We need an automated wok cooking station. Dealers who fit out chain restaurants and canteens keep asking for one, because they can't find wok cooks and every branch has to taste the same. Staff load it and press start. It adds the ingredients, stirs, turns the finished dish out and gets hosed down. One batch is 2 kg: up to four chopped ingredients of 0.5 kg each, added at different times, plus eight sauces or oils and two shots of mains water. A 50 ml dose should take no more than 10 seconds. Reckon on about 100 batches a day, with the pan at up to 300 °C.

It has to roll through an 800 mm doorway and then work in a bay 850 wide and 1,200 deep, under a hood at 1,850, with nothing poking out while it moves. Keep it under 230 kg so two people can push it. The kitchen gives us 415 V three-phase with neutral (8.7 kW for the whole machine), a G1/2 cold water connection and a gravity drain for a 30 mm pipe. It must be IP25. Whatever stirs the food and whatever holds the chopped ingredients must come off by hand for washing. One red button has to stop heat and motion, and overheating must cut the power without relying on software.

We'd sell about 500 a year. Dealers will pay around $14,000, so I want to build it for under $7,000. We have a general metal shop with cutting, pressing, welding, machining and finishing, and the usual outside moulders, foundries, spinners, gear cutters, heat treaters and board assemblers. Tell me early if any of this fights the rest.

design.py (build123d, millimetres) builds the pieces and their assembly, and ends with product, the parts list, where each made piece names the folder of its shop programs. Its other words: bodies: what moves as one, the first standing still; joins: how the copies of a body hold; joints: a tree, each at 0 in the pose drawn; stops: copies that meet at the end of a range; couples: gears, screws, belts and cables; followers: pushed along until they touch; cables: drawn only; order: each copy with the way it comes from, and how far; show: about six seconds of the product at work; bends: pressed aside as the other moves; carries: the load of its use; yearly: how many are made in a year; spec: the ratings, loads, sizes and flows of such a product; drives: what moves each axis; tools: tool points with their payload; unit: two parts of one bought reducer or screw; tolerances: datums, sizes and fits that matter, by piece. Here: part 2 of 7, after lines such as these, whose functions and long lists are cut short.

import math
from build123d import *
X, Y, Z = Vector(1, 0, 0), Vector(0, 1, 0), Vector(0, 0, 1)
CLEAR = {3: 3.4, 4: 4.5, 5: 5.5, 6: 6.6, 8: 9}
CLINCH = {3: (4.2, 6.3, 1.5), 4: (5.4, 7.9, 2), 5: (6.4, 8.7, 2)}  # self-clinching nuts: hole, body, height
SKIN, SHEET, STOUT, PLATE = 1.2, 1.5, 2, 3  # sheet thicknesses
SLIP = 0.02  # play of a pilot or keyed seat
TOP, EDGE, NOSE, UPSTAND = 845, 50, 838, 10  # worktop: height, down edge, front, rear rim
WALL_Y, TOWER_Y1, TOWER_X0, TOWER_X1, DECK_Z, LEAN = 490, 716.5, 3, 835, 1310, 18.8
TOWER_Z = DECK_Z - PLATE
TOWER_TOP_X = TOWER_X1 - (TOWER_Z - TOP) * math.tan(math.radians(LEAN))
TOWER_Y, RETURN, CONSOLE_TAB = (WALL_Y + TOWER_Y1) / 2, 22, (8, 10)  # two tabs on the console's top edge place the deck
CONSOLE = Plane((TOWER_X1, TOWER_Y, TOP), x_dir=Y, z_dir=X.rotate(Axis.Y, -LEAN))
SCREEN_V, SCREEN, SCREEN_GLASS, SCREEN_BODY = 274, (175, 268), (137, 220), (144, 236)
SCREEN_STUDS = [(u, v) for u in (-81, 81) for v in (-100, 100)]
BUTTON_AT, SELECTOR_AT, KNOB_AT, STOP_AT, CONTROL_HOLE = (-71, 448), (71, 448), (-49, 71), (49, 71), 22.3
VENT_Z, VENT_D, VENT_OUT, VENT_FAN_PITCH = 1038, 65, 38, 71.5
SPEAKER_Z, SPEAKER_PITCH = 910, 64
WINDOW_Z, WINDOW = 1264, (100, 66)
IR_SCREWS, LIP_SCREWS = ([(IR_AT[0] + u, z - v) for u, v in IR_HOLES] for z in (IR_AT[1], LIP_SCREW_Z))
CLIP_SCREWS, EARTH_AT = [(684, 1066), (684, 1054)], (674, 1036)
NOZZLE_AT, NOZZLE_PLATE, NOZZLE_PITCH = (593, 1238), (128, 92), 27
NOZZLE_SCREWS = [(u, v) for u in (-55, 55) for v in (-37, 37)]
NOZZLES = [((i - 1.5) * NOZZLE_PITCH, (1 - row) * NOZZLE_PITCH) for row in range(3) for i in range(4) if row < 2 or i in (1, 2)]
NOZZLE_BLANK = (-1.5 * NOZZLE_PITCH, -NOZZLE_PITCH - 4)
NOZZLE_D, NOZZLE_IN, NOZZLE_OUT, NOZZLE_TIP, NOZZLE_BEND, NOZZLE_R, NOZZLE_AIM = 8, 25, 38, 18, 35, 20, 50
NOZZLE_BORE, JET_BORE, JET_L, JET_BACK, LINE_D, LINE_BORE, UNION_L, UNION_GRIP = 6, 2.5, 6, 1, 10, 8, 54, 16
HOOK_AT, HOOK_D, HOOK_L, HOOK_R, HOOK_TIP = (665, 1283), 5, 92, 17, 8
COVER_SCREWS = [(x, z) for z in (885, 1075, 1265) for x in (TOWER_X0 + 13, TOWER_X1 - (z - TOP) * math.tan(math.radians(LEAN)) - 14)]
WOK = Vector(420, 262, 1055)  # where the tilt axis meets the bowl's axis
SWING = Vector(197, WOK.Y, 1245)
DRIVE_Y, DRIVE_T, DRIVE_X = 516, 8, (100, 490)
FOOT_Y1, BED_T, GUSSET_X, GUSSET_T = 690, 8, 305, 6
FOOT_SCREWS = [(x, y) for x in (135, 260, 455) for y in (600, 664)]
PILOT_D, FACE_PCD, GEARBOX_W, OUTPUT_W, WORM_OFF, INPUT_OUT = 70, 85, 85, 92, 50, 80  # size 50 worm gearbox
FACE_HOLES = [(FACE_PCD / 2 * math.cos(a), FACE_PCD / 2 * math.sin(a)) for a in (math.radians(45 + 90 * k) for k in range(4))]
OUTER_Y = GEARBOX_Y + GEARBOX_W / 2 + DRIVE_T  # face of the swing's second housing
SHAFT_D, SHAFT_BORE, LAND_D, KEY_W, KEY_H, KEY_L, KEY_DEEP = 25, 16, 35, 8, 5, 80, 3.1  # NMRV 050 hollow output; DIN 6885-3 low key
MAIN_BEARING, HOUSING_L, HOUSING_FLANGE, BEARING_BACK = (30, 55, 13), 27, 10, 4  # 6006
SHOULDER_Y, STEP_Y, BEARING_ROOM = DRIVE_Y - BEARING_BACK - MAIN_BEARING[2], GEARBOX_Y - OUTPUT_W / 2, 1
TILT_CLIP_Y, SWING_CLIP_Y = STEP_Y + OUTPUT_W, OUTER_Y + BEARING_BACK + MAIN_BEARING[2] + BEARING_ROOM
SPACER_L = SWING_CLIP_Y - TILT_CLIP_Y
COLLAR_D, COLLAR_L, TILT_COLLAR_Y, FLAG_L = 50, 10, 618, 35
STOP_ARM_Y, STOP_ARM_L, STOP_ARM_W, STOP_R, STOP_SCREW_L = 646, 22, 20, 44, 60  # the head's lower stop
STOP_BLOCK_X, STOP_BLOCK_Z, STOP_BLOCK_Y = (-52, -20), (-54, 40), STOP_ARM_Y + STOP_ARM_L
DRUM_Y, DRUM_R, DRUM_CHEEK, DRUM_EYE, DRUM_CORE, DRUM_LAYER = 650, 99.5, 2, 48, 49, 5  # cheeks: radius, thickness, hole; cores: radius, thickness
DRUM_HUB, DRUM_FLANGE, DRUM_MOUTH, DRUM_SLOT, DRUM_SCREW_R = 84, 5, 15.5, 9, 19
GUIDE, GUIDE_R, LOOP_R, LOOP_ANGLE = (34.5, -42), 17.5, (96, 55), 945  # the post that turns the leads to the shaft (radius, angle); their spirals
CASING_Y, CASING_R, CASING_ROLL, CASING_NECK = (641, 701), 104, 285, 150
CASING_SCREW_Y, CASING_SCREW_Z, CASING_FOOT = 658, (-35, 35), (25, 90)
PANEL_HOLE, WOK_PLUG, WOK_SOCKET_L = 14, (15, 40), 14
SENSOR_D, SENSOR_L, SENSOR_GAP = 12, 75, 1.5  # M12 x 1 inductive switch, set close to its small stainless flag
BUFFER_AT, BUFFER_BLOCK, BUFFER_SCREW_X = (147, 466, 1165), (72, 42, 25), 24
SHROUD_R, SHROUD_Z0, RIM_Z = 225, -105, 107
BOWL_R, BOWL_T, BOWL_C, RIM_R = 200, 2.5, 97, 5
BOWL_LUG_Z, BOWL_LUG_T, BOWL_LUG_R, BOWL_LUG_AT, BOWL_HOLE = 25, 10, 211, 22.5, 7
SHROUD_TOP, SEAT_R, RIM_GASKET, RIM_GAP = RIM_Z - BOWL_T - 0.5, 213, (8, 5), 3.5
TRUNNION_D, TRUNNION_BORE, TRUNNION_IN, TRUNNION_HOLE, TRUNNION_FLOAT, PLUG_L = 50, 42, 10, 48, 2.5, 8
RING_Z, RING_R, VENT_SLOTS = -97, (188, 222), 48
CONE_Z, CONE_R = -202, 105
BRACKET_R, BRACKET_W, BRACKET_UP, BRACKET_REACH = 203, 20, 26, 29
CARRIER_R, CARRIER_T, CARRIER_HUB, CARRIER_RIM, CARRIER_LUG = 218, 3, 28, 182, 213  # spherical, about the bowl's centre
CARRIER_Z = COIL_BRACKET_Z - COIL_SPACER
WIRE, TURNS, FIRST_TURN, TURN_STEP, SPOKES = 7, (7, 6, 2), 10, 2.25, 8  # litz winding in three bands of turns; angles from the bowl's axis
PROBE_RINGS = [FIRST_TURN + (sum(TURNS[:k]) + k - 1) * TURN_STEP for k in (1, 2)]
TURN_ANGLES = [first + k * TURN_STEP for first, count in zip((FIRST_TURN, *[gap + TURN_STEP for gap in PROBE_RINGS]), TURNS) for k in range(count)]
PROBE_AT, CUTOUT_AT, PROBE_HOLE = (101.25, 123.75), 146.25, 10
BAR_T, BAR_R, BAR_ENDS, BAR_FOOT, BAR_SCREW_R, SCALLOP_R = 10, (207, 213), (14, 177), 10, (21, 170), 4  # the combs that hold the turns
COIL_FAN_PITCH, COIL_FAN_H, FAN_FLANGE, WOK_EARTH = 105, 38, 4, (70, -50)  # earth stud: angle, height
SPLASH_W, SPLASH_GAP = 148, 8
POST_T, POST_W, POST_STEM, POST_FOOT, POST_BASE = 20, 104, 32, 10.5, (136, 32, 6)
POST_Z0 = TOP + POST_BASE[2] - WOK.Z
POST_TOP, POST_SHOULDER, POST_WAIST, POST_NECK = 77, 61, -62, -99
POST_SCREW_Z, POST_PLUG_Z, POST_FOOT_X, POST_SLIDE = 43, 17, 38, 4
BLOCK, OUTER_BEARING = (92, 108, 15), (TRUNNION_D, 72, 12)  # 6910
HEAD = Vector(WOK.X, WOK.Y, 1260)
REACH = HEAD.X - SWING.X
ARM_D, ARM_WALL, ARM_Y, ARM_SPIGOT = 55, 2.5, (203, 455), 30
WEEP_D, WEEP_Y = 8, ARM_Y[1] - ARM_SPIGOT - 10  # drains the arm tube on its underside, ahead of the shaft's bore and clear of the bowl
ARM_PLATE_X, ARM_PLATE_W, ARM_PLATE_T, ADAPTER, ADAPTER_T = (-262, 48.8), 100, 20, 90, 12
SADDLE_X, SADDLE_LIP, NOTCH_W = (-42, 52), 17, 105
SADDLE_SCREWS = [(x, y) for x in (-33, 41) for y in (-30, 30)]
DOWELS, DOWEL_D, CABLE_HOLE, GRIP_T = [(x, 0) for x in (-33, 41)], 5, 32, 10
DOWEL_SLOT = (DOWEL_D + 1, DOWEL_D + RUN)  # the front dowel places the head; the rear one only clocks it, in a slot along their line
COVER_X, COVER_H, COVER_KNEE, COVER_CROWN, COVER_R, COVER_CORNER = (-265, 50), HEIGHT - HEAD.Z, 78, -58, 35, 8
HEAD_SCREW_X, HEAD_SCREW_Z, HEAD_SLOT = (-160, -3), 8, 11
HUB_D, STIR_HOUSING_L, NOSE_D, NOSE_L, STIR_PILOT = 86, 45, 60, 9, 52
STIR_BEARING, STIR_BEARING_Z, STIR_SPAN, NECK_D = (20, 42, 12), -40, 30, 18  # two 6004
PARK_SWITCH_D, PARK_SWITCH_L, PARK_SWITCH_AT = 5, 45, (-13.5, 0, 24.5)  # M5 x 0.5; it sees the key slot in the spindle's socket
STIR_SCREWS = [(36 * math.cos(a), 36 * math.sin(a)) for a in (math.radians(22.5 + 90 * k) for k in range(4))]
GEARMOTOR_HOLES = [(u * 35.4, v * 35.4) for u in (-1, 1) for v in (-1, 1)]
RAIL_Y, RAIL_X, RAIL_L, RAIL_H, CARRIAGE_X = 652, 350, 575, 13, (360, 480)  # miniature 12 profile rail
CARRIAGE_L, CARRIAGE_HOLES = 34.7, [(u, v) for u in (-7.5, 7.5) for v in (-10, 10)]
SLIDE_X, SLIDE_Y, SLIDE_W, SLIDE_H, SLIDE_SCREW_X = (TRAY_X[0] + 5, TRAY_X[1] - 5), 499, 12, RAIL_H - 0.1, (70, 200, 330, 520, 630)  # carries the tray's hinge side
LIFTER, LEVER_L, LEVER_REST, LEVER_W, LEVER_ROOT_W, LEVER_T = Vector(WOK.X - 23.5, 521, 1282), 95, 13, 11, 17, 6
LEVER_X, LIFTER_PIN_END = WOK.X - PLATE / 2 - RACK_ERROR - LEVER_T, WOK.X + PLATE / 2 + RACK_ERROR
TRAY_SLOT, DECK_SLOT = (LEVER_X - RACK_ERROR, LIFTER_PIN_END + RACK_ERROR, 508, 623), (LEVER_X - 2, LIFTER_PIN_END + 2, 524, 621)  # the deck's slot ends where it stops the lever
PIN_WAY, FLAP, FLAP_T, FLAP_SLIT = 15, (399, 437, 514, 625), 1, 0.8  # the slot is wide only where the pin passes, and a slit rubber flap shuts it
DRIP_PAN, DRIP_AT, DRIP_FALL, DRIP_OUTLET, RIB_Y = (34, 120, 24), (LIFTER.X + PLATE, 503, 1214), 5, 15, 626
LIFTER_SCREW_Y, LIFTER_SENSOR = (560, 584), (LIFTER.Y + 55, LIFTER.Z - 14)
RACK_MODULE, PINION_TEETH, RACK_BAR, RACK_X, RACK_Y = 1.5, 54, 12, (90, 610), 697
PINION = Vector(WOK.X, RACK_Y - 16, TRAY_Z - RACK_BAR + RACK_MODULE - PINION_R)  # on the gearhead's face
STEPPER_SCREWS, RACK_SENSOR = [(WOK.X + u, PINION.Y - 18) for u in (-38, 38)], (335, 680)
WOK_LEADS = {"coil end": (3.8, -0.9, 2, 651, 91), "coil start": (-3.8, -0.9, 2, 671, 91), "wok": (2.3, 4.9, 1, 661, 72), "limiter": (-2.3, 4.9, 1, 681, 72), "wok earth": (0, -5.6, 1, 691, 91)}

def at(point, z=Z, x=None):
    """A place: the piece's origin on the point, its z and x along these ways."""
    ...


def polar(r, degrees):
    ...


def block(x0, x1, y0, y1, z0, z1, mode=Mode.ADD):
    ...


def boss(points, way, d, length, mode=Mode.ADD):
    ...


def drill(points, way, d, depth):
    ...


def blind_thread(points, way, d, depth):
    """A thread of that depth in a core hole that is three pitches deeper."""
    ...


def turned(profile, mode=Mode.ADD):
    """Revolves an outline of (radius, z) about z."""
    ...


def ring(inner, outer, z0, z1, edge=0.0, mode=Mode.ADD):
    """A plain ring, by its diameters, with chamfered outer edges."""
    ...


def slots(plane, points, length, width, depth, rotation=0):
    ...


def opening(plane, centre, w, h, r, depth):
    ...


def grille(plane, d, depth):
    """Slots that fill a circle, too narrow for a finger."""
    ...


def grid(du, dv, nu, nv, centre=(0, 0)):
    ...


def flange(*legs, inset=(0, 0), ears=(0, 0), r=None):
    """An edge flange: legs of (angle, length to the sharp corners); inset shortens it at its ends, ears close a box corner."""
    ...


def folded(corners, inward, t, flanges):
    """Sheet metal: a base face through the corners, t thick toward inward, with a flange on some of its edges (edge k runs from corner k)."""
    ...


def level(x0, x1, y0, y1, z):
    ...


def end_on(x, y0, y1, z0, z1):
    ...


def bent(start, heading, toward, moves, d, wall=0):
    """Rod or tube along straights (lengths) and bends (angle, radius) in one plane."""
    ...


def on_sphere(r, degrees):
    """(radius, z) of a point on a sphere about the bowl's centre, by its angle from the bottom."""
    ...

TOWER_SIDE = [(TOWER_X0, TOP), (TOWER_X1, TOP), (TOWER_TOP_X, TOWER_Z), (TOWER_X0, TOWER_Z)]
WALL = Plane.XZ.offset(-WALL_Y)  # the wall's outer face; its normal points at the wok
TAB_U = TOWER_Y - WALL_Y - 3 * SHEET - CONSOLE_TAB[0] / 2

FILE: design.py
def make_tower_shell():
    legs = (90, TOWER_Y1 - WALL_Y), (90, RETURN)
    with BuildPart() as shell:
        folded([(x, WALL_Y, z) for x, z in TOWER_SIDE], Y, SHEET, {1: flange(*legs, inset=(0.3, 1.2)), 3: flange(*legs)})
        block(TOWER_X1 - 40, TOWER_X1, TOWER_Y1 - 3, TOWER_Y1, TOP - 10, TOP, Mode.SUBTRACT)
        drill([(p.X, WALL_Y, p.Z) for p in (WOK, SWING)], Y, PILOT_D, SHEET)
        opening(WALL, (WOK.X, WINDOW_Z), *WINDOW, 2, -SHEET)
        opening(WALL, NOZZLE_AT, 96, 72, 6, -SHEET)
        drill([(NOZZLE_AT[0] + u, WALL_Y, NOZZLE_AT[1] + v) for u, v in NOZZLE_SCREWS], Y, CLINCH[3][0], SHEET)
        drill([(x, WALL_Y, z) for x, z in IR_SCREWS + CLIP_SCREWS], Y, CLEAR[3], SHEET)
        drill([(EARTH_AT[0], WALL_Y, EARTH_AT[1])], Y, CLEAR[6], SHEET)
        drill([(BUFFER_AT[0] + s * BUFFER_SCREW_X, WALL_Y, BUFFER_AT[2]) for s in (-1, 1)], Y, CLEAR[8], SHEET)
        drill([(x, TOWER_Y1, z) for x, z in COVER_SCREWS], -Y, CLINCH[3][0], SHEET)
        # console
        with BuildSketch(CONSOLE):
            with Locations(*[(s * TAB_U, (TOWER_Z - TOP) / CONSOLE.y_dir.Z) for s in (-1, 1)]):
                RectangleRounded(CONSOLE_TAB[0], 2 * CONSOLE_TAB[1], 1)
        extrude(amount=-SHEET)
        opening(CONSOLE, (0, SCREEN_V), SCREEN_BODY[0] + 1, SCREEN_BODY[1] + 1, 2, -SHEET)
        drill([CONSOLE.from_local_coords((u, SCREEN_V + v)) for u, v in SCREEN_STUDS], -CONSOLE.z_dir, CLEAR[3], SHEET)
        drill([CONSOLE.from_local_coords(p) for p in (BUTTON_AT, SELECTOR_AT, KNOB_AT, STOP_AT)], -CONSOLE.z_dir, CONTROL_HOLE, SHEET)
        # rear wall: air outlet and speaker
        grille(Plane((TOWER_X0, TOWER_Y, VENT_Z), x_dir=Y, z_dir=X), VENT_D - 2 * STOUT - 2, SHEET)
        drill([(TOWER_X0, y, z) for y, z in grid(VENT_FAN_PITCH, VENT_FAN_PITCH, 2, 2, (TOWER_Y, VENT_Z))], X, CLEAR[4], SHEET)
        drill([(TOWER_X0, y, z) for y, z in grid(9, 9, 4, 4, (TOWER_Y, SPEAKER_Z)) + grid(SPEAKER_PITCH, 1, 2, 1, (TOWER_Y, SPEAKER_Z))], X, CLEAR[3], SHEET)
    return shell.part


def make_tower_cover():
    with BuildPart() as cover:
        with BuildSketch(Plane.XZ.offset(-TOWER_Y1)):
            Polygon(*[(x, z + (PLATE if z > TOP else 0)) for x, z in TOWER_SIDE], align=None)
            with Locations(((TOWER_X0 + TOWER_TOP_X) / 2, DECK_Z)):
                RectangleRounded(TOWER_TOP_X - TOWER_X0, 2 * (RAIL_H - 2), 3)  # an upstand: it keeps fingers and spray from rack and pinion
        extrude(amount=-SHEET)
        drill([(x, TOWER_Y1, z) for x, z in COVER_SCREWS], Y, CLEAR[3], SHEET)
    return cover.part


LIFTER_SCREWS = [(LIFTER.X - 16, y) for y in LIFTER_SCREW_Y]


def make_tower_deck():
    x0, x1, y0, y1 = DECK_SLOT
    with BuildPart() as deck:
        block(TOWER_X0, TOWER_TOP_X, WALL_Y, TOWER_Y1, TOWER_Z, DECK_Z)
        with Locations(*[(TOWER_TOP_X, TOWER_Y + s * TAB_U, TOWER_Z) for s in (-1, 1)]):
            Box(2 * PLATE, CONSOLE_TAB[0] + 0.4, 2 * PLATE, mode=Mode.SUBTRACT)
        opening(Plane.XY.offset(TOWER_Z), (LEVER_X + LEVER_T / 2, (y0 + y1) / 2), 2 * (LEVER_X - x0) + LEVER_T, y1 - y0, 2, PLATE)
        opening(Plane.XY.offset(TOWER_Z), ((x0 + x1) / 2, y1 - PIN_WAY / 2), x1 - x0, PIN_WAY, 2, PLATE)
        opening(Plane.XY.offset(TOWER_Z), (PINION.X, RACK_Y), 54, 15, 2, PLATE)
        drill([(x + u, RAIL_Y + v, DECK_Z) for x in CARRIAGE_X for u, v in CARRIAGE_HOLES] + [(x, SLIDE_Y, DECK_Z) for x in SLIDE_SCREW_X], -Z, CLEAR[3], PLATE)
        drill([(x, y, DECK_Z) for x, y in LIFTER_SCREWS + STEPPER_SCREWS], -Z, 4, PLATE)  # self-clinching studs
        drill([(*RACK_SENSOR, DECK_Z)], -Z, SENSOR_D, PLATE)
    return deck.part


def make_slot_flap():
    """Lever and pin push up through its slits, and it shuts behind them: scraps stay on the deck, and only drips reach the pan."""
    (x0, x1, y0, y1), (_, pin_end, start, end), lever = FLAP, DECK_SLOT, LEVER_X + LEVER_T / 2
    with BuildPart() as flap:
        with BuildSketch(Plane.XY.offset(DECK_Z)):
            with Locations(((x0 + x1) / 2, (y0 + y1) / 2)):
                RectangleRounded(x1 - x0, y1 - y0, 3)
            with Locations((lever, (start + end) / 2)):
                Rectangle(FLAP_SLIT, end - start, mode=Mode.SUBTRACT)
            with Locations(((lever + pin_end) / 2, end - PIN_WAY / 2)):
                Rectangle(pin_end - lever, FLAP_SLIT, mode=Mode.SUBTRACT)
        extrude(amount=FLAP_T)
    return flap.part


def make_deck_rib():
    with BuildPart() as rib:  # keeps spills from the rail and the pinion's slot
        block(TOWER_X0 + 5, TOWER_TOP_X - 5, RIB_Y, RIB_Y + PLATE, DECK_Z, DECK_Z + 8)
    return rib.part


def make_slide_strip():
    with BuildPart() as strip:
        block(*SLIDE_X, SLIDE_Y - SLIDE_W / 2, SLIDE_Y + SLIDE_W / 2, DECK_Z, DECK_Z + SLIDE_H)
        blind_thread([(x, SLIDE_Y, DECK_Z) for x in SLIDE_SCREW_X], Z, 3, 8)
    return strip.part


def make_vent_stub():
    with BuildPart() as stub:
        ring(VENT_D - 2 * STOUT, VENT_D, 0, VENT_OUT)
    return stub.part


HOOK_PATH = [HOOK_L, (180, HOOK_R), HOOK_TIP]


def make_cloth_hook():
    with BuildPart() as hook:
        bent((0, 0, 0), -Z, -Y, HOOK_PATH, HOOK_D)
    return hook.part


def make_nozzle_plate():
    with BuildPart() as plate:
        with BuildSketch():
            RectangleRounded(*NOZZLE_PLATE, 4)
            with Locations(*NOZZLES):
                Circle(NOZZLE_D / 2 + 0.1, mode=Mode.SUBTRACT)
        extrude(amount=STOUT)
        drill([(u, v, 0) for u, v in NOZZLE_SCREWS], Z, CLEAR[3], STOUT)
        drill([(*NOZZLE_BLANK, 0)], Z, CLINCH[4][0], STOUT)
    return plate.part


NOZZLE_PATH = [NOZZLE_IN + NOZZLE_OUT, (NOZZLE_BEND, NOZZLE_R), NOZZLE_TIP]


def make_nozzle():
    with BuildPart() as nozzle:
        bent((0, 0, -NOZZLE_IN), Z, -Y, NOZZLE_PATH, NOZZLE_D, (NOZZLE_D - NOZZLE_BORE) / 2)
    return nozzle.part


NOZZLE_WAY = Z.rotate(Axis.X, NOZZLE_BEND)
NOZZLE_END = Vector(0, NOZZLE_R * (NOZZLE_WAY.Z - 1), NOZZLE_OUT - NOZZLE_R * NOZZLE_WAY.Y) + NOZZLE_WAY * NOZZLE_TIP


def make_nozzle_jet():
    """It speeds the slow stream up only at the very tip, and is too fine to drip."""
    r, bore = (NOZZLE_BORE - 0.1) / 2, JET_BORE / 2
    with BuildPart() as jet:
        turned([(bore, -JET_L), (r, -JET_L), (r, -0.3), (r - 0.3, 0), (bore, 0)])
    return jet.part


# ---------------------------------------------------------------- tilt and swing drives

BUFFER_HOLES = [(BUFFER_AT[0] - WOK.X + s * BUFFER_SCREW_X, BUFFER_AT[2] - WOK.Z, 0) for s in (-1, 1)]
WALL_SPACER_L, WALL_SPIGOT, WALL_THREAD = DRIVE_Y - WALL_Y - SHEET, 13.8, 21
TIE_HOLES = [(-290, 30, 0), (-150, 110, 0), (45, -180, 0)]  # for cable ties


def make_drive_plate():
    """Drawn about the tilt axis, its face toward the wok on z = 0."""
    x0, x1, foot = DRIVE_X[0] - WOK.X, DRIVE_X[1] - WOK.X, TOP + DRIVE_T - WOK.Z
    swing, knee, top = (SWING.X - WOK.X, SWING.Z - WOK.Z), GUSSET_X + 20 - WOK.X, TOWER_Z - 4 - WOK.Z
    with BuildPart() as plate:
        with BuildSketch():
            Polygon((x0, foot), (x1, foot), (x1, 70), (knee, 70), (knee, top), (x0, top), align=None)
            with Locations((x0 + 105, foot + 135), (-20, foot + 75)):
                RectangleRounded(110, 80, 15, mode=Mode.SUBTRACT)
        extrude(amount=-DRIVE_T)
        drill([(0, 0, 0), (*swing, 0)], -Z, PILOT_D, DRIVE_T)
        drill([(x + u, y + v, 0) for x, y in ((0, 0), swing) for u, v in FACE_HOLES], -Z, CLEAR[8], DRIVE_T)
        drill(BUFFER_HOLES, -Z, WALL_SPIGOT + 0.2, DRIVE_T)
        drill(TIE_HOLES, -Z, 8.5, DRIVE_T)
    return plate.part


def make_drive_foot():
    with BuildPart() as foot:
        block(*DRIVE_X, DRIVE_Y - 10, FOOT_Y1, TOP, TOP + DRIVE_T)
        drill([(x, y, TOP) for x, y in FOOT_SCREWS], Z, CLEAR[8], DRIVE_T)
    return foot.part


SWITCH_AT = [(TILT_COLLAR_Y + COLLAR_L / 2, WOK.Z), (STOP_ARM_Y + COLLAR_L / 2, SWING.Z)]
FLAG_TIP = SHAFT_D / 2 + FLAG_L + 5


def make_drive_gusset():
    y0, y1, z0, z1 = DRIVE_Y + DRIVE_T, FOOT_Y1 - 15, TOP + DRIVE_T, SWING.Z + 25
    with BuildPart() as gusset:
        with BuildSketch(Plane.YZ.offset(GUSSET_X)):
            Polygon((y0, z0), (y1, z0), (y1, z1), (y0, z1), align=None)
            with Locations(((y0 + y1) / 2, 950), ((y0 + y1) / 2, 1150)):
                RectangleRounded(90, 120, 15, mode=Mode.SUBTRACT)
        extrude(amount=GUSSET_T)
        drill([(GUSSET_X, y, z) for y, z in SWITCH_AT], X, SENSOR_D, GUSSET_T)
        drill([(GUSSET_X, CASING_SCREW_Y, WOK.Z + z) for z in CASING_SCREW_Z], X, CLEAR[4], GUSSET_T)
    return gusset.part


def make_bearing_housing():
    """Lip seal 35 x 52 x 7, bearing 6006 and a DIN 472 circlip; the spigot centres it in the drive plate."""
    seat, front, pilot = MAIN_BEARING[1] / 2, -HOUSING_L, (PILOT_D - SLIP) / 2
    floor = -BEARING_BACK - MAIN_BEARING[2]
    with BuildPart() as housing:
        turned([(26.5, front), (33.5, front), (34, front + 0.5), (34, -HOUSING_FLANGE), (51.5, -HOUSING_FLANGE), (52, -HOUSING_FLANGE + 0.5), (52, -0.5), (51.5, 0),
                (pilot, 0), (pilot, 2.5), (pilot - 0.5, 3), (seat + 0.5, 3), (seat, 2.5), (seat, floor), (24, floor), (24, front + 7.5), (26, front + 7.5), (26, front + 0.5)])
        ring(50, 58, -BEARING_BACK, -BEARING_BACK + 2.15, mode=Mode.SUBTRACT)
        drill([(u, v, 0) for u, v in FACE_HOLES], -Z, CLEAR[8], HOUSING_FLANGE)
    return housing.part


def make_adapter_ring():
    with BuildPart() as adapter:
        ring(PILOT_D, 104, 0, DRIVE_T, 0.5)
        drill([(u, v, 0) for u, v in FACE_HOLES], Z, CLEAR[8], DRIVE_T)
    return adapter.part


def make_shaft_spacer():
    """Behind the swing's gearbox; it is the seat of the second 6006."""
    with BuildPart() as spacer:
        ring(SHAFT_D, MAIN_BEARING[0] - SLIP, 0, SPACER_L, 0.5)
    return spacer.part


DRUM_SCREWS = [polar(DRUM_SCREW_R, a) for a in (45, 225)]


def make_switch_collar():
    with BuildPart() as collar:
        ring(SHAFT_D + 0.1, COLLAR_D, 0, COLLAR_L, 0.5)
        for way in X, Y:
            drill([way * (COLLAR_D / 2 + 1) + Z * COLLAR_L / 2], -way, 5, COLLAR_D / 2)
        drill([(u, v, 0) for u, v in DRUM_SCREWS], Z, 4, COLLAR_L)
    return collar.part


LAYERS = [layers for _, _, layers, *_ in WOK_LEADS.values()]
CHEEK_Y = [DRUM_Y + sum(LAYERS[:k]) * DRUM_LAYER + k * DRUM_CHEEK for k in range(len(LAYERS) + 1)]
CORE_Y = [y + DRUM_CHEEK + k * DRUM_LAYER for y, layers in zip(CHEEK_Y, LAYERS) for k in range(layers)]
DRUM_FOOT_Y = TILT_COLLAR_Y + COLLAR_L
GUIDE_WAY = -90 - GUIDE[1]  # on the collar's axes
STACK_SCREWS = [polar(GUIDE[0], GUIDE_WAY + 120 * k) for k in range(3)]


def make_drum_hub():
    """Drawn on the collar's back, with its axes. Its flange bushes the shaft's mouth; the leads are laid in through the slot."""
    r, top, mouth, seat, shaft = DRUM_HUB / 2, DRUM_Y - DRUM_FOOT_Y, DRUM_MOUTH / 2, (SHAFT_D + 0.4) / 2, TILT_END_Y - DRUM_FOOT_Y + 0.3
    with BuildPart() as hub:
        turned([(seat, 0), (r - 0.5, 0), (r, 0.5), (r, top - 0.5), (r - 0.5, top), (DRUM_EYE / 2, top), (DRUM_EYE / 2, DRUM_FLANGE),
                (mouth + 1.5, DRUM_FLANGE), (mouth, DRUM_FLANGE - 1.5), (mouth, shaft), (seat, shaft)])
        block(-DRUM_SLOT / 2, DRUM_SLOT / 2, -r - 1, 0, 0, top, Mode.SUBTRACT)
        drill([(u, v, 0) for u, v in DRUM_SCREWS], Z, CLEAR[4], DRUM_FLANGE)
        drill([(u, v, 0) for u, v in STACK_SCREWS], Z, 4, top)
    return hub.part


def make_drum_cheek():
    with BuildPart() as cheek:
        ring(DRUM_EYE, 2 * DRUM_R, 0, DRUM_CHEEK)
        drill([(u, v, 0) for u, v in STACK_SCREWS], Z, CLEAR[4], DRUM_CHEEK)
    return cheek.part


def make_drum_core():
    """A lead winds on its rim, and wraps round the post at its gap to reach the shaft: so the drum carries the spiral's inner end round."""
    with BuildPart() as core:
        with BuildSketch() as outline:
            Circle(DRUM_CORE)
            Circle(DRUM_EYE / 2, mode=Mode.SUBTRACT)
            Polygon((0, 0), (-DRUM_SLOT, 0), (-DRUM_SLOT, -DRUM_R), polar(DRUM_R, GUIDE_WAY), align=None, mode=Mode.SUBTRACT)
            fillet(outline.vertices().filter_by(lambda v: abs(v.X + DRUM_SLOT) < 0.01), 4)
            with Locations(STACK_SCREWS[0]):
                Circle(GUIDE_R)
        extrude(amount=DRUM_LAYER)
        drill([(u, v, 0) for u, v in STACK_SCREWS], Z, CLEAR[4], DRUM_LAYER)
    return core.part


CASING_LOW = CASING_R * math.sin(math.radians(90 + CASING_ROLL))
CASING_SEAM = CASING_R * math.cos(math.radians(90 + CASING_ROLL)) + 0.2


def make_casing_foot():
    (w, h), x = CASING_FOOT, GUSSET_X + GUSSET_T
    with BuildPart() as foot:
        block(x, WOK.X - CASING_R, CASING_SCREW_Y - w / 2, CASING_SCREW_Y + w / 2, WOK.Z - h / 2, WOK.Z + h / 2)
        drill([(x, CASING_SCREW_Y, WOK.Z + z) for z in CASING_SCREW_Z], X, 4, WOK.X - CASING_R - x)
    return foot.part


def make_drum_casing():
    """Drawn about the tilt axis, its back edge on z = 0. The spirals unwind against it; its neck is open at the sides, and carries the wok's five sockets."""
    width, t = CASING_Y[1] - CASING_Y[0], SHEET
    with BuildPart() as casing:
        corners = (0, CASING_R, 0), (CASING_NECK, CASING_R, 0), (CASING_NECK, CASING_R, width), (0, CASING_R, width)
        folded(corners, -Y, t, {1: flange((90, CASING_R - CASING_LOW), (90, CASING_NECK - CASING_SEAM))})
        with BuildSketch(Plane.YZ):
            with Locations((CASING_R - t, 0)):
                Rectangle(t, width, align=Align.MIN)
        revolve(axis=Axis.Z, revolution_arc=CASING_ROLL)
        drill([(CASING_NECK, z, CASING_Y[1] - y) for *_, y, z in WOK_LEADS.values()], -X, PANEL_HOLE + 0.3, t)
    return casing.part


KEY_TOP = SHAFT_D / 2 - KEY_DEEP + KEY_H


def make_stop_arm():
    """Keyed on the arm shaft. Its flank lands on the stop screw; with the head raised, its end is the switch's second flag."""
    with BuildPart() as arm:
        with BuildSketch() as outline:
            Circle(COLLAR_D / 2)
            Rectangle(FLAG_TIP, STOP_ARM_W, align=(Align.MAX, Align.CENTER))
            fillet(outline.vertices().filter_by(lambda v: -COLLAR_D / 2 < v.X < 0), 7)
            Circle(SHAFT_D / 2, mode=Mode.SUBTRACT)
            Rectangle(KEY_TOP + 0.1, KEY_W, align=(Align.MIN, Align.CENTER), mode=Mode.SUBTRACT)
        extrude(amount=STOP_ARM_L)
        for way, z in (X, STOP_ARM_L / 2), (Y, COLLAR_L / 2):
            drill([way * (COLLAR_D / 2 + 1) + Z * z], -way, 5, COLLAR_D / 2)
    return arm.part


STOP_BLOCK_T, STOP_BLOCK_HOLES = STOP_BLOCK_Y - OUTER_Y - HOUSING_FLANGE, [(u, v) for u, v in FACE_HOLES if u < 0]


def make_stop_block():
    """Drawn about the swing's axis; it stands on the outer housing's flange, under two of its screws."""
    (x0, x1), (y0, y1) = STOP_BLOCK_X, STOP_BLOCK_Z
    with BuildPart() as stop:
        with BuildSketch():
            with Locations(((x0 + x1) / 2, (y0 + y1) / 2)):
                RectangleRounded(x1 - x0, y1 - y0, 2)
            Circle(PILOT_D / 2, mode=Mode.SUBTRACT)
        extrude(amount=STOP_BLOCK_T)
        drill([(u, v, 0) for u, v in STOP_BLOCK_HOLES], Z, CLEAR[8], STOP_BLOCK_T)
        drill([(x0, -STOP_R, STOP_ARM_L / 2)], X, 8, x1 - x0)
    return stop.part


def drive_end(clip_y, end_y):
    """The outline of a hollow drive shaft from its seal land to its end; z is the machine's y less that of the bearing's front."""
    r, seat, bore = (SHAFT_D - SLIP) / 2, (MAIN_BEARING[0] - SLIP) / 2, SHAFT_BORE / 2
    step, clip, end = (y - SHOULDER_Y for y in (STEP_Y, clip_y, end_y))
    return [(LAND_D / 2, -11), (LAND_D / 2, -BEARING_ROOM - 1.2), (LAND_D / 2 - 0.6, -BEARING_ROOM), (seat, -BEARING_ROOM), (seat, step - 1.5), (seat - 0.5, step), (r, step),
            (r, clip), (11.95, clip), (11.95, clip + 1.3), (r, clip + 1.3), (r, end - 1), (r - 1, end), (bore + 1, end), (bore, end - 1)]


KEY_Y = TILT_CLIP_Y - KEY_L / 2  # the key's middle; it passes through seal and bearing with its shaft
KEY_Z = KEY_Y - SHOULDER_Y
TILT_END_Y, SWING_END_Y = TILT_COLLAR_Y + COLLAR_L + 2, STOP_BLOCK_Y + 2


def open_keyway(end_y):
    length = end_y - SHOULDER_Y + 10 - (KEY_Z - KEY_L / 2)
    slots(Plane((SHAFT_D / 2 - KEY_DEEP, 0, KEY_Z - KEY_L / 2 + length / 2), x_dir=Z, z_dir=X), [(0, 0)], length, KEY_W, 10)

TILT_START, TRUNNION_SPIGOT = WOK.Y + SHROUD_R - TRUNNION_IN - SHOULDER_Y, TRUNNION_HOLE - 0.2


def make_tilt_shaft():
    """Its collar stops on the shroud; the plug that seals the leads sits in its mouth."""
    start, spigot, collar, floor = TILT_START, TRUNNION_SPIGOT / 2, TILT_START + TRUNNION_IN, TILT_START + PLUG_L
    with BuildPart() as shaft:
        turned([(TRUNNION_BORE / 2, start), (spigot - 0.5, start), (spigot, start + 0.5), (spigot, collar), (26, collar), (26, -11), *drive_end(TILT_CLIP_Y, TILT_END_Y),
                (SHAFT_BORE / 2, floor + 2), (SHAFT_BORE / 2 + 2, floor), (TRUNNION_BORE / 2, floor)])
        open_keyway(TILT_END_Y)
    return shaft.part


def make_arm_shaft():
    step, spigot = ARM_Y[1] - SHOULDER_Y, ARM_D / 2 - ARM_WALL - 0.1
    start = step - ARM_SPIGOT
    with BuildPart() as shaft:
        turned([(SHAFT_BORE / 2 + 1, start), (spigot - 1, start), (spigot, start + 1), (spigot, step), (ARM_D / 2, step), (ARM_D / 2, -11.5), (ARM_D / 2 - 0.5, -11),
                *drive_end(SWING_CLIP_Y, SWING_END_Y), (SHAFT_BORE / 2, start + 1)])
        open_keyway(SWING_END_Y)
    return shaft.part


def make_buffer_block():
    """Its back lies on z = 0, against the tower wall."""
    w, d, h = BUFFER_BLOCK
    with BuildPart() as clamp:
        with BuildSketch():
            RectangleRounded(w, h, 2)
        extrude(amount=d)
        with Locations(*[(s * BUFFER_SCREW_X, 0, d) for s in (-1, 1)]):
            CounterBoreHole(CLEAR[8] / 2, 7.5, 12)
        drill([(0, h / 2, WALL_Y - BUFFER_AT[1])], -Y, 20, h)  # M20 x 1.5 for the shock absorber
    return clamp.part


def make_wall_spacer():
    """A tapped pillar; its spigot is welded into the drive plate."""
    end, spigot = WALL_SPACER_L + DRIVE_T - 2, WALL_SPIGOT / 2
    with BuildPart() as spacer:
        turned([(3.4, 0), (8.5, 0), (9, 0.5), (9, WALL_SPACER_L), (spigot, WALL_SPACER_L), (spigot, end - 0.5), (spigot - 0.5, end), (3.4, end)])
        drill([(0, 0, 0)], Z, 8, WALL_THREAD)
    return spacer.part


# ---------------------------------------------------------------- wok

def make_wok_bowl():
    out, bend = BOWL_R + BOWL_T, RIM_Z - BOWL_T - RIM_R
    with BuildPart() as bowl:
        with BuildSketch(Plane.XZ):
            with BuildLine():
                for r, lip in (BOWL_R, RIM_R + BOWL_T), (out, RIM_R):
                    CenterArc((0, BOWL_C), r, 270, 90)
                    Line((r, BOWL_C), (r, bend))
                    CenterArc((out + RIM_R, bend), lip, 90, 90)
                    Line((out + RIM_R, bend + lip), (SHROUD_R, bend + lip))
                Line((SHROUD_R, RIM_Z), (SHROUD_R, RIM_Z - BOWL_T))
                Line((0, BOWL_C - BOWL_R), (0, BOWL_C - out))
            make_face()
        revolve(axis=Axis.Z)
    return bowl.part


def at_height(r, z):
    return math.sqrt(r**2 - (BOWL_C - z) ** 2), z


LUG_ROOT = at_height(BOWL_R + BOWL_T, BOWL_LUG_Z + BOWL_LUG_T / 2)
LUG_BEVEL = math.degrees(math.atan2(BOWL_C - LUG_ROOT[1], LUG_ROOT[0]))


def make_bowl_lug():
    """Its bevelled end lies on the bowl."""
    lean, top = BOWL_LUG_T / 2 * math.tan(math.radians(LUG_BEVEL)), BOWL_LUG_Z + BOWL_LUG_T
    with BuildPart() as lug:
        with BuildSketch(Plane.XZ):
            Polygon((LUG_ROOT[0] - lean, BOWL_LUG_Z), (BOWL_LUG_R, BOWL_LUG_Z), (BOWL_LUG_R, top), (LUG_ROOT[0] + lean, top), align=None)
        extrude(amount=BRACKET_W / 2, both=True)
        drill([(BRACKET_R, 0, BOWL_LUG_Z)], Z, 6, BOWL_LUG_T)
    return lug.part


SEAT_Z = RIM_Z - BOWL_T - RIM_GAP


def make_rim_seat():
    with BuildPart() as seat:
        ring(2 * SEAT_R, 2 * (SHROUD_R - STOUT) - 0.2, -STOUT, 0)
    return seat.part


def make_shroud():
    with BuildPart() as shroud:
        ring(2 * (SHROUD_R - STOUT), 2 * SHROUD_R, SHROUD_Z0, SHROUD_TOP)
        drill([(0, -SHROUD_R - 1, 0)], Y, TRUNNION_HOLE, 2 * SHROUD_R + 2)
    return shroud.part


def make_trunnion():
    """Its hole in the shroud is drilled in line with the tilt shaft once that and the rim's seat are welded; it is welded last."""
    shoulder, seat, spigot = WOK.Y - SHROUD_R - POST_T - TRUNNION_FLOAT, TRUNNION_D / 2, TRUNNION_SPIGOT / 2
    end = shoulder + TRUNNION_IN
    with BuildPart() as trunnion:
        turned([(TRUNNION_BORE / 2, 0), (seat - 0.8, 0), (seat, 0.8), (seat, shoulder), (spigot, shoulder), (spigot, end - 0.5), (spigot - 0.5, end), (TRUNNION_BORE / 2, end)])
    return trunnion.part


def make_trunnion_cap():
    with BuildPart() as cap:
        boss([(0, 0, 0)], Z, TRUNNION_BORE - 0.3, STOUT)
    return cap.part


BRACKET_BACK = math.sqrt((SHROUD_R - STOUT) ** 2 - (BRACKET_W / 2) ** 2)


def wok_bracket(hole):
    with BuildPart() as bracket:
        folded(level(BRACKET_BACK - BRACKET_REACH, BRACKET_BACK, -BRACKET_W / 2, BRACKET_W / 2, 0), Z, PLATE, {1: flange((90, BRACKET_UP), r=4)})
        drill([(BRACKET_R, 0, 0)], Z, hole, PLATE)
    return bracket.part


def make_shroud_bracket():
    return wok_bracket(CLINCH[5][0])


def make_bowl_bracket():
    return wok_bracket(BOWL_HOLE)  # the hot bowl grows in this play


def make_slotted_ring():
    with BuildPart() as dish:
        with BuildSketch():
            Circle(RING_R[1])
            Circle(RING_R[0], mode=Mode.SUBTRACT)
            with Locations(*[Pos(polar(207, 360 * k / VENT_SLOTS)) * Rot(Z=360 * k / VENT_SLOTS) for k in range(VENT_SLOTS) if k % (VENT_SLOTS // 4)]):
                SlotOverall(20, 6, mode=Mode.SUBTRACT)
            with PolarLocations(BRACKET_R, 4):
                Circle(CLEAR[5] / 2, mode=Mode.SUBTRACT)
        extrude(amount=-SHEET)
    return dish.part


CONE_H, CONE_TOP_R, CONE_FILLET = RING_Z - SHEET - CONE_Z, RING_R[0] + 2, 8
AIR_HOLES = [polar(12 * k, 60 * j / k) for k in (3, 4) for j in range(6 * k)]


def make_bottom_cone():
    slope = math.atan2(CONE_TOP_R - CONE_R, CONE_H)
    dr, dz = SHEET * math.cos(slope), SHEET * math.sin(slope)
    knee = CONE_R + SHEET * math.tan(math.pi / 4 - slope / 2)
    with BuildPart() as cone:
        with BuildSketch(Plane.XZ) as half:
            Polygon((0, -SHEET), (knee, -SHEET), (CONE_TOP_R + dr, CONE_H - dz), (CONE_TOP_R, CONE_H), (CONE_R, 0), (0, 0), align=None)
            for r, radius in (knee, CONE_FILLET + SHEET), (CONE_R, CONE_FILLET):
                fillet(half.vertices().sort_by_distance((r, -SHEET * (r == knee), 0))[0], radius)
        revolve(axis=Axis.Z)
        drill([(u, v, 0) for u, v in AIR_HOLES], -Z, 9, SHEET)
        drill([(u, v, 0) for u, v in grid(COIL_FAN_PITCH, COIL_FAN_PITCH, 2, 2)], -Z, CLEAR[4], SHEET)
    return cone.part


def make_splash_plate():
    """It keeps the wash gun's jet from the air holes when the wok is tipped."""
    with BuildPart() as plate:
        with BuildSketch():
            RectangleRounded(SPLASH_W, SPLASH_W, 20)
        extrude(amount=-SKIN)
        drill([(u, v, 0) for u, v in grid(COIL_FAN_PITCH, COIL_FAN_PITCH, 2, 2)], -Z, CLEAR[4], SKIN)
    return plate.part


def on_carrier(degrees, round_axis):
    """A place on the coil carrier's hollow side; its z points at the bowl's centre."""
    r, z = on_sphere(CARRIER_R, degrees)
    point = Vector(*polar(r, round_axis), z)
    return at(point, Z * BOWL_C - point)


PROBES, CUTOUT = [on_carrier(gap, a) for gap in PROBE_RINGS for a in PROBE_AT], on_carrier(PROBE_RINGS[0] + TURN_STEP, CUTOUT_AT)


def shell_band(r0, r1, a0, a1, plane=Plane.XZ):
    """The section of a spherical band about the bowl's centre."""
    with BuildSketch(plane) as band:
        with BuildLine():
            for r in r0, r1:
                ThreePointArc(*[on_sphere(r, a) for a in (a0, (a0 + a1) / 2, a1)])
            for a in a0, a1:
                Line(on_sphere(r0, a), on_sphere(r1, a))
        make_face()
    return band.sketch


HUB_Z, CARRIER_OUT = BOWL_C - math.sqrt(CARRIER_R**2 - CARRIER_HUB**2), CARRIER_R + CARRIER_T
CARRIER_TOP = [(0, HUB_Z), (CARRIER_HUB, HUB_Z), on_sphere(CARRIER_R, 25), at_height(CARRIER_R, CARRIER_Z)]
CARRIER_UNDER = [at_height(CARRIER_OUT, CARRIER_Z - CARRIER_T), on_sphere(CARRIER_OUT, 25), at_height(CARRIER_OUT, HUB_Z - CARRIER_T)]

BAR_SOLES = list(zip(BAR_SCREW_R, (HUB_Z, CARRIER_Z)))
BAR_SCREWS = [(*polar(r, 360 * k / SPOKES), z - CARRIER_T) for k in range(SPOKES) for r, z in BAR_SOLES]


def make_coil_carrier(as_moulded=False):
    """A dish of even wall with cooling windows between its spokes, a flat hub and four lugs."""
    t, under = CARRIER_T, CARRIER_UNDER
    with BuildPart() as carrier:
        with BuildSketch(Plane.XZ):
            with BuildLine():
                Polyline(under[2], (0, HUB_Z - t), *CARRIER_TOP[:2])
                ThreePointArc(*CARRIER_TOP[1:])
                Polyline(CARRIER_TOP[3], (CARRIER_RIM, CARRIER_Z), (CARRIER_RIM, CARRIER_Z - t), under[0])
                ThreePointArc(*under)
            make_face()
        revolve(axis=Axis.Z)
        with BuildSketch(Plane.XY.offset(CARRIER_Z)):
            with PolarLocations((CARRIER_LUG + CARRIER_RIM) / 2 - 8, 4, 45):
                RectangleRounded(CARRIER_LUG - CARRIER_RIM + 16, 24, 6)
            with PolarLocations(BRACKET_R, 4, 45):
                Circle(CLEAR[5] / 2, mode=Mode.SUBTRACT)
        extrude(amount=-t)
        with Locations(*[Rot(Z=360 * (k + 0.5) / SPOKES) * Pos(r, 0, HUB_Z - t) for k in range(SPOKES) for r in (75, 122)]):
            Cone(14, 17, 70, align=(Align.CENTER, Align.CENTER, Align.MIN), mode=Mode.SUBTRACT)
        drill([(0, 0, HUB_Z)], -Z, 10, t)  # drain
        drill(BAR_SCREWS, Z, CLEAR[4], t)
        if not as_moulded:
            with Locations(*PROBES, CUTOUT):
                Cylinder(PROBE_HOLE / 2, 4 * t, mode=Mode.SUBTRACT)
    return carrier.part


def make_coil_bar():
    """A comb, screwed to the carrier at both ends: each turn lies in a scallop of its own, whichever way the wok is tipped."""
    (back, teeth), (inner, outer), top = BAR_R, BAR_ENDS, CARRIER_Z + BAR_FOOT
    nose, heel = ((x, BOWL_C - math.sqrt(r**2 - x**2)) for r, x in ((back, inner), (teeth, CARRIER_HUB)))
    with BuildPart() as bar:
        with BuildSketch(Plane.XZ) as comb:
            with BuildLine():
                ThreePointArc(nose, on_sphere(back, 25), at_height(back, top))
                Polyline(at_height(back, top), (outer, top), (outer, CARRIER_Z), at_height(teeth, CARRIER_Z))
                ThreePointArc(at_height(teeth, CARRIER_Z), on_sphere(teeth, 25), heel)
                Polyline(heel, (CARRIER_HUB, HUB_Z), (inner, HUB_Z), nose)
            make_face()
            fillet(comb.vertices().sort_by_distance((*heel, 0))[0], 3)
            with Locations(*[on_sphere(CARRIER_R - WIRE - 0.15 + SCALLOP_R, a) for a in TURN_ANGLES]):
                Circle(SCALLOP_R, mode=Mode.SUBTRACT)
        extrude(amount=BAR_T / 2, both=True)
        drill([(r, 0, z) for r, z in BAR_SOLES], Z, 4, 2 * BAR_FOOT)
    return bar.part


def make_trunnion_post():
    """Drawn about the tilt axis, its outer face on z = 0."""
    w, stem, foot = POST_W / 2, POST_STEM / 2, POST_Z0 + POST_FOOT
    with BuildPart() as post:
        with BuildSketch() as outline:
            with BuildLine():
                side = [(w, POST_SHOULDER), (w, POST_WAIST), (stem, POST_NECK), (stem, foot), (w, foot), (w, POST_Z0)]
                Polyline(*side, *[(-x, y) for x, y in reversed(side)])
                ThreePointArc((-w, POST_SHOULDER), (0, POST_TOP), (w, POST_SHOULDER))
            make_face()
            fillet(outline.vertices().filter_by(lambda v: abs(abs(v.X) - stem) < 0.01), 7)
        extrude(amount=-POST_T)
        slots(Plane.XY, [(0, s * POST_SCREW_Z) for s in (-1, 1)], 15 + POST_SLIDE, 15, -9, 90)
        slots(Plane.XY, [(0, POST_PLUG_Z)], 15 + POST_SLIDE, 15, -9, 90)
        slots(Plane.XY, [(0, s * POST_SCREW_Z) for s in (-1, 1)], CLEAR[8] + POST_SLIDE, CLEAR[8], -POST_T, 90)  # the block finds the trunnion's height
        drill([(0, POST_PLUG_Z, 0)], -Z, 6, POST_T)  # the third screw only plugs its hole
        feet = [(s * POST_FOOT_X, foot, -POST_T / 2) for s in (-1, 1)]
        drill(feet, -Y, CLEAR[5], POST_FOOT)  # for button heads: no counterbore reaches under the head
    return post.part


def make_post_base():
    w, d, t = POST_BASE
    with BuildPart() as base:
        with BuildSketch():
            with Locations((0, 2 + d / 2 - POST_T / 2)):
                RectangleRounded(w, d, 3)
        extrude(amount=t)
        drill([(s * POST_FOOT_X, 0, 0) for s in (-1, 1)], Z, 5, t)
    return base.part


def make_bearing_block():
    """The seat goes right through: the 6910 floats in it, with the wok's length and as the hot wok grows."""
    w, h, t = BLOCK
    with BuildPart() as housing:
        with BuildSketch():
            RectangleRounded(w, h, 2)
        extrude(amount=-t)
        drill([(0, 0, 0)], -Z, OUTER_BEARING[1], t)
        drill([(0, s * POST_SCREW_Z, 0) for s in (-1, 1)], -Z, 8, t)
    return housing.part


# ---------------------------------------------------------------- arm and head

SADDLE_Z = HEAD.Z - SWING.Z - PLATE


def make_arm_tube():
    """Along z from its capped end; the notch faces +x."""
    middle = WOK.Y - ARM_Y[0]
    with BuildPart() as tube:
        ring(ARM_D - 2 * ARM_WALL, ARM_D, 0, ARM_Y[1] - ARM_Y[0])
        block(SADDLE_Z, ARM_D, -ARM_D, ARM_D, middle - NOTCH_W / 2, middle + NOTCH_W / 2, Mode.SUBTRACT)
        drill([(-ARM_D / 2, 0, WEEP_Y - ARM_Y[0])], X, WEEP_D, 2 * ARM_WALL)
    return tube.part


def make_arm_cap():
    with BuildPart() as cap:
        boss([(0, 0, 0)], Z, ARM_D, STOUT)
    return cap.part


def make_saddle():
    lip = flange((90, SADDLE_LIP), r=4)
    with BuildPart() as saddle:
        folded(level(*SADDLE_X, -ARM_PLATE_W / 2, ARM_PLATE_W / 2, 0), -Z, PLATE, {0: lip, 2: lip})
        for y0 in -ARM_PLATE_W / 2 - 1, ARM_PLATE_W / 2 - 8:
            block(-ARM_D / 2 - 1, ARM_D / 2 + 1, y0, y0 + 9, -SADDLE_LIP, 0, Mode.SUBTRACT)
        block(-22, 22, 0.2 - NOTCH_W / 2, NOTCH_W / 2 - 0.2, -PLATE, 0)  # tongues that place it in the notch
        drill([(0, 0, 0)], -Z, 36, PLATE)
        slots(Plane.XY, [DOWELS[0]], *DOWEL_SLOT, -PLATE)
        drill([(*DOWELS[1], 0)], -Z, DOWEL_D + SLIP, PLATE)
        drill([(x, y, 0) for x, y in SADDLE_SCREWS], -Z, CLEAR[6], PLATE)
    return saddle.part


def make_stop_lug():
    with BuildPart() as lug:  # lands on the shock absorber with the head raised
        with BuildSketch():
            Polygon((1, 20), (18, 15), (11, 58), (1, 58), align=None)
            Circle(ARM_D / 2, mode=Mode.SUBTRACT)
        extrude(amount=10)
    return lug.part


def make_arm_plate():
    (x0, x1), t = ARM_PLATE_X, ARM_PLATE_T
    with BuildPart() as plate:
        with BuildSketch() as outline:
            with Locations(((x0 + x1) / 2, 0)):
                Rectangle(x1 - x0, ARM_PLATE_W)
            fillet(outline.vertices().group_by(Axis.X)[-1], COVER_CORNER + 1)
        extrude(amount=t)
        drill([(0, 0, 0)], Z, STIR_PILOT, t)
        drill([(-REACH, 0, 0)], Z, CABLE_HOLE, t)
        drill([(x - REACH, y, 0) for x, y in DOWELS], Z, DOWEL_D, t)
        with Locations(*[(x, y, t) for x, y in STIR_SCREWS]):
            CounterBoreHole(CLEAR[5] / 2, 5, 6)
        with Locations(*[(x - REACH, y, t) for x, y in SADDLE_SCREWS]):
            CounterBoreHole(CLEAR[6] / 2, 5.5, 7)
        with Locations(*[at((x, y, 0), -Z) for x, y in GEARMOTOR_HOLES]):
            CounterBoreHole(CLEAR[6] / 2, 5.5, 7)
        for s in -1, 1:
            blind_thread([(x, s * ARM_PLATE_W / 2, HEAD_SCREW_Z) for x in HEAD_SCREW_X], -Y * s, 4, 9)
    return plate.part


def make_motor_adapter():
    with BuildPart() as adapter:
        with BuildSketch():
            RectangleRounded(ADAPTER, ADAPTER, 5)
            Circle(30, mode=Mode.SUBTRACT)
        extrude(amount=ADAPTER_T)
        drill([(x, y, 0) for x, y in GEARMOTOR_HOLES], Z, CLEAR[6], ADAPTER_T)
        drill([Vector(PARK_SWITCH_AT) - Z * ARM_PLATE_T], -X, PARK_SWITCH_D, ADAPTER / 2)
    return adapter.part


COVER_Y, COVER_RETURN = ARM_PLATE_W / 2 + SKIN, 32
COVER_BACK = [(COVER_X[0], 0), (COVER_X[0], COVER_KNEE), (COVER_CROWN, COVER_H)]


def cover_side(plane, front):
    """The side of the head cover as far as x = front."""
    with BuildSketch(plane) as side:
        Polygon(*COVER_BACK, (front, COVER_H), (front, 0), align=None)
        fillet(side.vertices().filter_by(lambda v: v.X < COVER_CROWN + 1 and v.Y > 1), COVER_R)
    return side.sketch


def make_head_cover():
    """The left side, the front and a short return on the right."""
    with BuildPart() as cover:
        folded(end_on(COVER_X[1], -COVER_Y, COVER_Y, 0, COVER_H), -X, SKIN, {1: flange((90, COVER_RETURN), r=COVER_CORNER), 3: flange((90, COVER_RETURN), r=COVER_CORNER)})
        extrude(cover_side(Plane.XZ.offset(COVER_Y), COVER_X[1] - COVER_RETURN), SKIN, dir=Y)
        slots(Plane.XZ.offset(COVER_Y), [(x, HEAD_SCREW_Z) for x in HEAD_SCREW_X], HEAD_SLOT, CLEAR[4], -SKIN)
    return cover.part


def make_head_cover_side():
    with BuildPart() as side:
        extrude(cover_side(Plane.XZ.offset(-COVER_Y), COVER_X[1] - COVER_RETURN), SKIN, dir=-Y)
        slots(Plane.XZ.offset(-COVER_Y), [(x, HEAD_SCREW_Z) for x in HEAD_SCREW_X], HEAD_SLOT, CLEAR[4], SKIN)
    return side.part


def make_head_cover_back():
    """The strip that closes the top, the slope and the back."""
    run, rise, y = COVER_CROWN - COVER_X[0], COVER_H - COVER_KNEE, ARM_PLATE_W / 2 - 0.1
    slope = math.degrees(math.atan2(rise, run))
    with BuildPart() as strip:
        folded(level(COVER_CROWN, COVER_X[1] - SKIN - 0.1, -y, y, COVER_H), -Z, SKIN,
               {3: flange((slope, math.hypot(run, rise)), (90 - slope, COVER_KNEE), r=COVER_R - SKIN)})
        fillet(strip.edges().filter_by(Axis.Z).group_by(Axis.X)[-1], COVER_CORNER)
    return strip.part


SUN_SEAT, NOSE_Z = 24, -STIR_HOUSING_L - NOSE_L
STIR_CLIP_Z = STIR_BEARING_Z + STIR_SPAN + STIR_BEARING[2]
